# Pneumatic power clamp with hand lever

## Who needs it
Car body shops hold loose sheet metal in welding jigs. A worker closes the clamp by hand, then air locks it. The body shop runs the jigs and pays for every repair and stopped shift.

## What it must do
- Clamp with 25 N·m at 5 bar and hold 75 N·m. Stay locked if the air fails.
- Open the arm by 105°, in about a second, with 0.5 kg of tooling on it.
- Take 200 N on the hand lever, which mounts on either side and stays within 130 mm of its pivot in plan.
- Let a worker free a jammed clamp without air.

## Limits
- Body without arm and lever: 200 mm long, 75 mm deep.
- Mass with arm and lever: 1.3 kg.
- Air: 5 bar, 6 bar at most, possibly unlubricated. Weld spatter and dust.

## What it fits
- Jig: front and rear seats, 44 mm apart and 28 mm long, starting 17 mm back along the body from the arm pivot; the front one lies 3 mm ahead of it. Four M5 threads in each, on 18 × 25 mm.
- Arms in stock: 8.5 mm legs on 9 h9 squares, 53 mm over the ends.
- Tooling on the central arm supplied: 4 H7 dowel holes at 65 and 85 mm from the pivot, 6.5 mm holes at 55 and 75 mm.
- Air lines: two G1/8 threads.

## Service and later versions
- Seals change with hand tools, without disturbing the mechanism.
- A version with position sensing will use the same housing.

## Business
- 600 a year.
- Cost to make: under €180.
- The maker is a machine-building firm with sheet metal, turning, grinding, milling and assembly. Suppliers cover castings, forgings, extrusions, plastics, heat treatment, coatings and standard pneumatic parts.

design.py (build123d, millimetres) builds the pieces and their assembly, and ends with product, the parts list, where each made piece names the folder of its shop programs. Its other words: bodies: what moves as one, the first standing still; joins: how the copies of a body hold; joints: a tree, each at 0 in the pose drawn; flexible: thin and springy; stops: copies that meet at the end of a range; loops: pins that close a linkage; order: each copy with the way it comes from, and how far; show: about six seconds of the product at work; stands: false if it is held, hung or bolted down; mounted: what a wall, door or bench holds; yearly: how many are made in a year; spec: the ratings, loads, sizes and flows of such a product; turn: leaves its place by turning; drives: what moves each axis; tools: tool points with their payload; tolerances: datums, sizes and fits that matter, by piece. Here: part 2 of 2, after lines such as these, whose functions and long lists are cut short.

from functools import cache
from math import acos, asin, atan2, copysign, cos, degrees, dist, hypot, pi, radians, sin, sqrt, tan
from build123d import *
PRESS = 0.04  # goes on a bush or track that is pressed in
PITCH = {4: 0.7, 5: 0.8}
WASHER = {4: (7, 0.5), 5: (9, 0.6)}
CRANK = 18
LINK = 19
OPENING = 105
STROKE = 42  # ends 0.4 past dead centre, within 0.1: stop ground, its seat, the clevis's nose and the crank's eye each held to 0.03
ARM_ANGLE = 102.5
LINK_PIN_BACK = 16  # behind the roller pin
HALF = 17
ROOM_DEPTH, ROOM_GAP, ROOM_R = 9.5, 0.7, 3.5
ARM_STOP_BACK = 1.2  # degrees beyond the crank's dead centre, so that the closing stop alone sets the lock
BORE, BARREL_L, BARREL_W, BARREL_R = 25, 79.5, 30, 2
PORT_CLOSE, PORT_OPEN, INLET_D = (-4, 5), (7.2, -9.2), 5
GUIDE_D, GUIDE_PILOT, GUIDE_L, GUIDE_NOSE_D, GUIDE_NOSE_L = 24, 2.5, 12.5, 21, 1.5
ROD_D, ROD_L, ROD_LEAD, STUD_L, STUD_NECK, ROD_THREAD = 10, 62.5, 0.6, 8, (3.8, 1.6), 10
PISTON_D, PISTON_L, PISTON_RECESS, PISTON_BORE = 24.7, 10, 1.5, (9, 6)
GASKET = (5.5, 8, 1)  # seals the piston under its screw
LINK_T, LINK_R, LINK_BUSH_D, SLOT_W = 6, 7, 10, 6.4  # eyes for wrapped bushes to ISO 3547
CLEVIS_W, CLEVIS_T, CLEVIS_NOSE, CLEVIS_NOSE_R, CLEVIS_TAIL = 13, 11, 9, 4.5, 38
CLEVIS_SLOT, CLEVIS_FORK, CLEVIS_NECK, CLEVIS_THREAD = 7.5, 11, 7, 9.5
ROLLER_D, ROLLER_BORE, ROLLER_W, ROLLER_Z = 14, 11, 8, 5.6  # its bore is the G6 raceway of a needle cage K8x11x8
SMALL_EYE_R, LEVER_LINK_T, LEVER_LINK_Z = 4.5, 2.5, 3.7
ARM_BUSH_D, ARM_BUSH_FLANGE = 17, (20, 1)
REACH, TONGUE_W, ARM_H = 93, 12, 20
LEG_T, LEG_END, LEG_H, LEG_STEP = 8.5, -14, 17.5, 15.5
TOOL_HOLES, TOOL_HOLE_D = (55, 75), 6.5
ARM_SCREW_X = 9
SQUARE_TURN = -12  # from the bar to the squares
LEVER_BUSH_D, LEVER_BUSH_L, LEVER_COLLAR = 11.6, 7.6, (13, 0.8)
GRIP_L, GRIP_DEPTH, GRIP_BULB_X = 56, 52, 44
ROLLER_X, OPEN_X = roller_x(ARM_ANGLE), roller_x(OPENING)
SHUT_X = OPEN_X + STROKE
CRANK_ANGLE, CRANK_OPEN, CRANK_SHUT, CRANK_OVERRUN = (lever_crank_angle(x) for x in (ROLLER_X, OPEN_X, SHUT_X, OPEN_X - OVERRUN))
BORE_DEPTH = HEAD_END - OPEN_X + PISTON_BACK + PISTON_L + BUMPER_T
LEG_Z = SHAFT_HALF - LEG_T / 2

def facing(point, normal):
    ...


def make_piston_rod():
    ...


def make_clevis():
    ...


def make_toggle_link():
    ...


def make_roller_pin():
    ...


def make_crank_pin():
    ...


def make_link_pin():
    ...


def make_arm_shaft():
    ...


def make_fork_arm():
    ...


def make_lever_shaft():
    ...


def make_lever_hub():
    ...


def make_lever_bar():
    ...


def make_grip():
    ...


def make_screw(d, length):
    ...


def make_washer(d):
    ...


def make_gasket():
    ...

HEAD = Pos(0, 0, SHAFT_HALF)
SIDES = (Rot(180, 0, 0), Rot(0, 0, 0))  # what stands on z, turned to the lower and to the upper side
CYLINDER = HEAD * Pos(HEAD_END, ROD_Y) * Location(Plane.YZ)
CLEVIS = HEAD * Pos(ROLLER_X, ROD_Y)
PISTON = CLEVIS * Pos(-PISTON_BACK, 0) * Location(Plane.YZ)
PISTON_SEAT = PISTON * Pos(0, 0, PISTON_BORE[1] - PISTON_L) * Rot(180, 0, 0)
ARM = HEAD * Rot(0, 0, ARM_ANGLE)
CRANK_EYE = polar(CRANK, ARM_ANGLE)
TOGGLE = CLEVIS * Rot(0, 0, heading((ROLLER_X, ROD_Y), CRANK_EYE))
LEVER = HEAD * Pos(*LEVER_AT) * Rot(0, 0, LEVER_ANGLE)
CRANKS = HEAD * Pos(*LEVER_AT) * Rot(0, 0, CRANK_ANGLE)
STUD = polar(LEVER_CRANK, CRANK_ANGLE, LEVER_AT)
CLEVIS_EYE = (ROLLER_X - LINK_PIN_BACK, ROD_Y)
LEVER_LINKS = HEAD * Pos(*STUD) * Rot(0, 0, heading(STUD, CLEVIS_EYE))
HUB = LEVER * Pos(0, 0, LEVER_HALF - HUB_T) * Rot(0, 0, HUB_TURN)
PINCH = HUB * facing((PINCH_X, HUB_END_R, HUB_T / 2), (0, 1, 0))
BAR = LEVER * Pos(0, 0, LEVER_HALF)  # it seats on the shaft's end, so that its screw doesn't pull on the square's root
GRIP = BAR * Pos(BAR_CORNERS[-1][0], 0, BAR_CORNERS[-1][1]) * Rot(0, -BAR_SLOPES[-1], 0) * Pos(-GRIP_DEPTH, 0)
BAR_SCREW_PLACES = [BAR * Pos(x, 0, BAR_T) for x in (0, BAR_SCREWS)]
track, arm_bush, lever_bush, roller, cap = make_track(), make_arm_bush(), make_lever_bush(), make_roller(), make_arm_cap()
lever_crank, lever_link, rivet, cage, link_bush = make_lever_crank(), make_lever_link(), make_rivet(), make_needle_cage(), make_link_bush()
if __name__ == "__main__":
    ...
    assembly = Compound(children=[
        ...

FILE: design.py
        PISTON_SEAT * make_gasket(),  # Piston gasket-1
        PISTON_SEAT * Pos(0, 0, GASKET[2]) * make_screw(5, 12),  # Piston screw-1
        PISTON * Pos(0, 0, ROD_L - PISTON_RECESS) * make_piston_rod(),  # Piston rod-1
        CLEVIS * make_clevis(),  # Clevis-1
        CLEVIS * make_roller_pin(),  # Roller pin-1
        CLEVIS * Pos(-LINK_PIN_BACK, 0) * make_link_pin(),  # Link pin-1
        *[CLEVIS * side * Pos(0, 0, ROLLER_Z) * roller for side in SIDES],  # Roller
        *[CLEVIS * side * Pos(0, 0, ROLLER_Z + ROLLER_W / 2) * cage for side in SIDES],  # Needle cage
        TOGGLE * Pos(0, 0, -LINK_T / 2) * make_toggle_link(),  # Toggle link-1
        *[TOGGLE * Pos(x, 0) * link_bush for x in (0, LINK)],  # Link bush
        ARM * make_arm_shaft(),  # Arm shaft-1
        ARM * Pos(CRANK, 0) * make_crank_pin(),  # Crank pin-1
        ARM * make_fork_arm(),  # Fork arm-1
        *[ARM * Pos(0, 0, z) * cap for z in (-LEG_Z, LEG_Z)],  # Arm cap
        *[ARM * facing((x, -LEG_H, z), (0, -1, 0)) * make_screw(4, 25) for z in (-LEG_Z, LEG_Z) for x in (-ARM_SCREW_X, ARM_SCREW_X)],  # Arm screw
        LEVER * Rot(0, 0, SQUARE_TURN) * make_lever_shaft(),  # Lever shaft-1
        *[CRANKS * side * lever_crank for side in SIDES],  # Lever crank
        *[LEVER_LINKS * side * Pos(0, 0, LEVER_LINK_Z) * lever_link for side in SIDES],  # Lever link
        HUB * make_lever_hub(),  # Lever hub-1
        PINCH * make_washer(4),  # Pinch washer-1
        PINCH * Pos(0, 0, WASHER[4][1]) * make_screw(4, 16),  # Pinch screw-1
        BAR * make_lever_bar(),  # Lever bar-1
        *[at * make_washer(5) for at in BAR_SCREW_PLACES],  # Lever washer
        *[at * Pos(0, 0, WASHER[5][1]) * make_screw(5, 12) for at in BAR_SCREW_PLACES],  # Lever screw
        GRIP * make_grip(),  # Grip-1
    ])


def made(folder, material, finish, **more):
    return {"folder": folder, "material": material, "finish": finish, **more}


def copies(name, count):
    return [f"{name}-{k + 1}" for k in range(count)]


def point(place):
    return list(place.position)


def way(place, direction):
    return list((place * Pos(*direction)).position - place.position)


def put(names, side=None, travel=None):
    step = {"put": [names] if isinstance(names, str) else names}
    return {**step, "from": side, "travel": travel} if side else step


def thread(male, d, start, end):
    return {"male": male, "d": d, "pitch": PITCH[d], "from": list(start), "to": list(end)}


X, BACK_X, Y, Z, BACK_Z = [1, 0, 0], [-1, 0, 0], [0, 1, 0], [0, 0, 1], [0, 0, -1]
TO_OPEN, TO_SHUT = OPEN_X - ROLLER_X, SHUT_X - ROLLER_X
THRUST = pi * BORE**2 / 4 / 10  # newtons a bar
BEARING_STEEL = {"material": "bearing steel 100Cr6", "finish": "steel"}
SAFETY_WASHER = {"material": "spring steel", "finish": "zinc steel"}

product = {
    "name": "Enclosed pneumatic toggle clamp with hand lever, 25 mm bore",
    "yearly": 600,
    "pieces": {
        "Lower shell": made("lower_shell", "aluminium 7075-T6", "aluminium"),
        "Upper shell": made("upper_shell", "aluminium 7075-T6", "aluminium"),
        "Track": made("track", "tool steel O1", "steel"),
        "Arm bush": made("arm_bush", "phosphor bronze", "bronze"),
        "Lever bush": made("lever_bush", "phosphor bronze", "bronze"),
        "Closing stop": made("closing_stop", "steel C45", "steel"),
        "Rear cover": made("rear_cover", "stainless steel 304", "stainless steel"),
        "Rating plate": made("rating_plate", "aluminium 5052-H32", "aluminium"),
        "Warning label": made("warning_label", "PET", "white plastic"),
        "Barrel": made("barrel", "aluminium 6061-T6", "aluminium"),
        "Bumper": made("bumper", "rubber NBR", "black rubber"),
        "Rod guide": made("rod_guide", "aluminium 6061-T6", "aluminium"),
        "Piston": made("piston", "aluminium 6061-T6", "aluminium"),
        "Piston rod": made("piston_rod", "stainless steel 303", "stainless steel", threads=[thread(True, 5, (0, 0, STUD_L), (0, 0, STUD_NECK[1]))]),
        "Clevis": made("clevis", "alloy steel 42CrMo4", "steel", threads=[thread(False, 5, (-CLEVIS_TAIL, 0, 0), (CLEVIS_THREAD - CLEVIS_TAIL, 0, 0))]),
        "Roller": made("roller", "bearing steel 100Cr6", "steel"),
        "Toggle link": made("toggle_link", "alloy steel 42CrMo4", "steel"),
        "Arm shaft": made("arm_shaft", "case-hardening steel 16MnCr5", "steel"),
        "Fork arm": made("fork_arm", "alloy steel 42CrMo4", "blackened steel"),
        "Arm cap": made("arm_cap", "alloy steel 42CrMo4", "blackened steel"),
        "Lever shaft": made("lever_shaft", "alloy steel 42CrMo4", "steel"),
        "Lever crank": made("lever_crank", "alloy steel 42CrMo4", "steel"),
        "Lever link": made("lever_link", "alloy steel 42CrMo4", "steel"),
        "Lever hub": made("lever_hub", "alloy steel 42CrMo4", "#7b7972 phosphated steel"),
        "Lever bar": made("lever_bar", "steel C45", "gloss black paint"),
        "Grip": made("grip", "TPE", "#b0122a plastic"),
        "Roller pin": made("roller_pin", "bearing steel 100Cr6", "steel"),
        "Crank pin": made("crank_pin", "alloy steel 42CrMo4", "steel"),
        "Link pin": made("link_pin", "alloy steel 42CrMo4", "steel"),
        "Shell dowel": {"bought": "ISO2338 4x10"},
        "Arm stop": {"bought": "ISO8734 5x24 hardened dowel pin", "grams": 3.6, **BEARING_STEEL},
        # At 75 N m each cage carries 2.1 kN of the 2.9 that it may, and each link bush 90 MPa of 250
        "Needle cage": {"bought": "needle roller and cage assembly K8x11x8-TV", "grams": 1.1, **BEARING_STEEL},
        "Link bush": {"bought": "wrapped bronze-backed bush with PTFE lining, ISO 3547, 8 x 10 x 6", "material": "phosphor bronze", "finish": "bronze", "grams": 1.2},
        # Cap screws are class 10.9. Shell, guide, piston and arm screws, and the rod's stud, are set with threadlocker.
        # The seat screws only blank the unused rear mounting holes.
        "Shell screw": {"bought": "ISO4762 M4x20", "finish": "zinc steel"},
        "Cover screw": {"bought": "ISO4762 M4x6", "finish": "zinc steel"},
        "Seat screw": {"bought": "ISO4762 M5x6", "finish": "zinc steel"},
        "Guide screw": {"bought": "ISO4762 M4x8", "finish": "blackened steel"},
        "Flange screw": {"bought": "ISO4762 M4x16", "finish": "zinc steel"},
        "Piston screw": {"bought": "ISO4762 M5x12", "finish": "zinc steel"},
        "Arm screw": {"bought": "ISO4762 M4x25", "finish": "zinc steel"},
        "Pinch screw": {"bought": "ISO4762 M4x16", "finish": "zinc steel"},
        "Lever screw": {"bought": "ISO4762 M5x12", "finish": "zinc steel"},
        "Flange washer": {"bought": "serrated safety washer S4, 4.3 x 7 x 0.5", "grams": 0.1, **SAFETY_WASHER},
        "Pinch washer": {"bought": "serrated safety washer S4, 4.3 x 7 x 0.5", "grams": 0.1, **SAFETY_WASHER},
        "Lever washer": {"bought": "serrated safety washer S5, 5.3 x 9 x 0.6", "grams": 0.2, **SAFETY_WASHER},
        "Plate rivet": {"bought": "ISO8746 3x4 round head grooved pin", "material": "stainless steel 304", "finish": "steel", "grams": 0.4},
        "Release plug": {"bought": "ribbed push-in plug with rim, for a 6 mm hole", "material": "LDPE", "finish": "black plastic", "grams": 0.05, "flexible": True},
        "Passage ball": {"bought": "BALL 4.5"},
        "Guide O-ring": {"bought": "ORING 23x1.5", "material": "rubber NBR"},
        "Piston gasket": {"bought": "copper sealing ring DIN 7603 A 5.5 x 8 x 1", "material": "copper", "finish": "copper", "grams": 0.2},
        "Rod bush": {"bought": "sintered bronze bush 10 x 12 s7 x 8", "material": "sintered bronze", "finish": "bronze", "grams": 1.9},
        "Rod seal": {"bought": "pneumatic rod seal, polyurethane U-cup 10 x 14 x 3", "material": "TPU", "finish": "#2f7f6f rubber", "grams": 0.25},
        "Piston seal": {"bought": "pneumatic piston seal, polyurethane, 25 x 19 x 2", "material": "TPU", "finish": "#2f7f6f rubber", "grams": 0.5},
        "Wear band": {"bought": "split piston guide ring 25 x 22 x 2.4", "material": "PA6", "finish": "white plastic", "grams": 0.3, "flexible": True},
    },
    "bodies": {
        "frame": ["Lower shell-1"],
        "piston": ["Piston-1", "Piston seal-1", "Wear band-1", "Piston gasket-1", "Piston screw-1", "Piston rod-1", "Clevis-1", "Roller pin-1", "Link pin-1"],
        "lower roller": ["Roller-1", "Needle cage-1"],
        "upper roller": ["Roller-2", "Needle cage-2"],
        "toggle link": ["Toggle link-1", *copies("Link bush", 2)],
        "arm": ["Arm shaft-1", "Crank pin-1", "Fork arm-1", *copies("Arm cap", 2), *copies("Arm screw", 4)],
        "lever": ["Lever shaft-1", *copies("Lever crank", 2), "Lever hub-1", "Pinch washer-1", "Pinch screw-1",
                  "Lever bar-1", *copies("Lever washer", 2), *copies("Lever screw", 2), "Grip-1"],
        "lower lever link": ["Lever link-1"],
        "upper lever link": ["Lever link-2"],
    },
    "joins": [
        *[[f"{name}-{k}", shell_name, "press"] for name in ("Track", "Arm bush", "Lever bush") for k, shell_name in ((1, "Lower shell-1"), (2, "Upper shell-1"))],
        *[[name, "Lower shell-1", "press"] for name in ("Arm stop-1", *copies("Shell dowel", 2), *copies("Plate rivet", 2))],
        ["Release plug-1", "Closing stop-1", "press"],
        ["Warning label-1", "Upper shell-1", "glue"],
        ["Passage ball-1", "Barrel-1", "press"],
        ["Bumper-1", "Barrel-1", "press"],
        ["Rod bush-1", "Rod guide-1", "press"],
        *[[name, "Toggle link-1", "press"] for name in copies("Link bush", 2)],
        ["Lever hub-1", "Lever shaft-1", "clamp"],
        ["Grip-1", "Lever bar-1", "press"],
    ],
    "joints": [
        {"name": "stroke", "type": "slide", "on": "frame", "moves": "piston", "at": point(CLEVIS), "axis": X, "range": [TO_OPEN, TO_SHUT]},
        {"name": "arm", "type": "hinge", "on": "frame", "moves": "arm", "at": point(ARM), "axis": Z, "range": [-ARM_ANGLE, OPENING - ARM_ANGLE]},
        {"name": "lever", "type": "hinge", "on": "frame", "moves": "lever", "at": point(LEVER), "axis": Z, "range": [CRANK_SHUT - CRANK_ANGLE, CRANK_OPEN - CRANK_ANGLE]},
        {"name": "toggle", "type": "hinge", "on": "piston", "moves": "toggle link", "at": point(CLEVIS), "axis": Z},
        *[{"name": f"{side} lever link", "type": "hinge", "on": "piston", "moves": f"{side} lever link", "at": point(HEAD * Pos(*CLEVIS_EYE)), "axis": Z} for side in ("lower", "upper")],
        *[{"name": f"{side} roller", "type": "hinge", "on": "piston", "moves": f"{side} roller", "at": point(CLEVIS), "axis": Z} for side in ("lower", "upper")],
    ],
    "loops": [
        {"between": ["toggle link", "arm"], "at": point(HEAD * Pos(*CRANK_EYE)), "axis": Z},
        *[{"between": [f"{side} lever link", "lever"], "at": point(HEAD * Pos(*STUD)), "axis": Z} for side in ("lower", "upper")],
    ],
    "stops": [
        {"joint": "stroke", "at": TO_SHUT, "between": ["Clevis-1", "Closing stop-1"]},
        {"joint": "stroke", "at": TO_OPEN, "between": ["Piston-1", "Bumper-1"]},
        {"joint": "arm", "at": -ARM_ANGLE - ARM_STOP_BACK, "between": ["Arm shaft-1", "Arm stop-1"]},  # a back-up: a sound link keeps the crank off it
    ],
    # Supply: compressed air at 5 bar, 6 at most, on two G1/8 ports. This version has no sensor, board or cable.
    # The fixture's exhaust flow controls, one on each port, set the stroke to a second; the bumper is made for that speed.
    "drives": [{"joint": "stroke", "by": ["Barrel-1", "Piston-1"], "rated": round(5 * THRUST), "peak": round(6 * THRUST), "speed": STROKE}],
    "tools": [{"on": "Fork arm-1", "at": point(ARM * Pos(TOOL_HOLES[1], -ARM_H)), "payload_kg": 0.5}],
    # The linkage is stacked up, greased, in the lower shell: each piece comes from above and rests on the one before, and its pins slide in.
    "order": [
        {"group": "guide", "steps": [put("Rod guide-1"), put("Rod seal-1", BACK_X, 10), put("Rod bush-1", X, 12), put("Guide O-ring-1", BACK_X, 10)]},
        {"group": "piston", "steps": [put("Piston-1"), put("Wear band-1", X, 8), put("Piston seal-1", BACK_X, 8)]},
        {"group": "piston unit", "steps": [put("Piston rod-1"), put("@guide", BACK_X, 70), put("@piston", BACK_X, 10), put("Piston gasket-1", BACK_X, 10), put("Piston screw-1", BACK_X, 25)]},
        {"group": "cylinder", "steps": [
            put("Barrel-1"), put("Bumper-1", X, 80), put("Passage ball-1", X, 10), put("@piston unit", X, 80), put(copies("Guide screw", 2), X, 25), put("Clevis-1", X, 15),
        ]},
        {"group": "link", "steps": [put("Toggle link-1"), put(copies("Link bush", 2), Z, 10)]},
        {"group": "upper shell", "steps": [put("Upper shell-1"), put(["Arm bush-2", "Track-2"], BACK_Z, 25), put("Lever bush-2", Z, 12)]},
        put("Lower shell-1"), put(["Arm bush-1", "Track-1", *copies("Shell dowel", 2), "Closing stop-1", "Arm stop-1"], Z, 30), put("Lever bush-1", BACK_Z, 12),
        put("Lever crank-1", Z, 20), put("Lever shaft-1", Z, 40), put("Lever link-1", Z, 20), put("Link pin-1", Z, 20),
        put("Roller-1", Z, 25), put("Needle cage-1", Z, 25), put("@cylinder", Z, 60),
        {**put("@link"), "path": [[CRANK, 0, 0], [0, 0, 30]]}, put("Roller pin-1", Z, 40),
        {**put("Arm shaft-1", Z, 45), "turn": {"at": point(ARM), "axis": Z, "angle": -70}}, put("Crank pin-1", Z, 25),
        put("Roller-2", Z, 15), put("Needle cage-2", Z, 15), put("Lever link-2", Z, 15), put("Lever crank-2", Z, 30),
        put("@upper shell", Z, 35), put(copies("Shell screw", 2), Z, 30),
        put(copies("Flange washer", 4), BACK_X, 80), put(copies("Flange screw", 4), BACK_X, 90),
        put(["Rear cover-1", *copies("Seat screw", 4)], Y, 15), put(copies("Cover screw", 2), Y, 15), put("Release plug-1", X, 10),
        put("Rating plate-1", BACK_Z, 15), put(copies("Plate rivet", 2), BACK_Z, 15), put("Warning label-1", Z, 15),
        put("Fork arm-1", way(ARM, (0, -1, 0)), 60), put(copies("Arm cap", 2), way(ARM, (0, 1, 0)), 8), put(copies("Arm screw", 4), way(ARM, (0, -1, 0)), 45),
        {"group": "hub", "steps": [put("Lever hub-1"), put("Pinch washer-1", way(HUB, Y), 5), put("Pinch screw-1", way(HUB, Y), 20)]},
        {"group": "handle", "steps": [put("Lever bar-1"), put("Grip-1", way(GRIP, X), 55)]},
        put("@hub", Z, 15), put("@handle", Z, 15), put(copies("Lever washer", 2), Z, 10), put(copies("Lever screw", 2), Z, 20),
    ],
    "show": [
        {"move": {"stroke": TO_SHUT}, "seconds": 1.5},
        {"move": {"stroke": TO_SHUT}, "seconds": 0.6},
        {"move": {"stroke": TO_OPEN}, "seconds": 1.2},
        {"move": {"stroke": TO_SHUT}, "seconds": 1.2},
        {"move": {"stroke": TO_SHUT}, "seconds": 0.4},
        {"move": {"stroke": 0}, "seconds": 1.2},
    ],
    # The bushes' seats are fine-turned, so that they stay tight in the H7 bores of the shells
    "tolerances": {
        "Arm bush": {"features": [{"at": [(ARM_BUSH_D + PRESS) / 2, 0, (HALF - ROOM_DEPTH) / 2], "size": "h6"}]},
        "Lever bush": {"features": [{"at": [(LEVER_BUSH_D + PRESS) / 2, 0, -LEVER_BUSH_L / 2], "size": "h6"}]},
    },
    "stands": False,
    "mounted": ["Lower shell-1", "Upper shell-1"],
    "spec": {
        "grams": 1100,
        "work": [{"drive": "stroke", "by": "fluid", "out": "arm", "travel": OPENING, "newtons": 25000, "rated": round(5 * THRUST)}],
        "loads": [
            {"joint": "arm", "newton_metres": 75},
            {"on": "Grip-1", "newtons": 200, "way": way(LEVER, (0, -1, 0)), "at": point(GRIP * Pos(GRIP_DEPTH, 0))},
            {"in": "Barrel-1", "bar": 6},
        ],
        "mates": [["Barrel-1", "G1/8"], ["Lower shell-1", "M5"], ["Upper shell-1", "M5"]],
        "flows": [
            {"of": "air", "bar": 6, "in": point(CYLINDER * Pos(*PORT_CLOSE, 2 - BARREL_L)), "out": point(CYLINDER * Pos(0, 0, 1 - BORE_DEPTH)), "bore": 2},
            {"of": "air", "bar": 6, "in": point(CYLINDER * Pos(*PORT_OPEN, 2 - BARREL_L)), "out": point(CYLINDER * Pos(ROD_D, 0, -2 * GUIDE_L)), "bore": 2},
        ],
    },
}
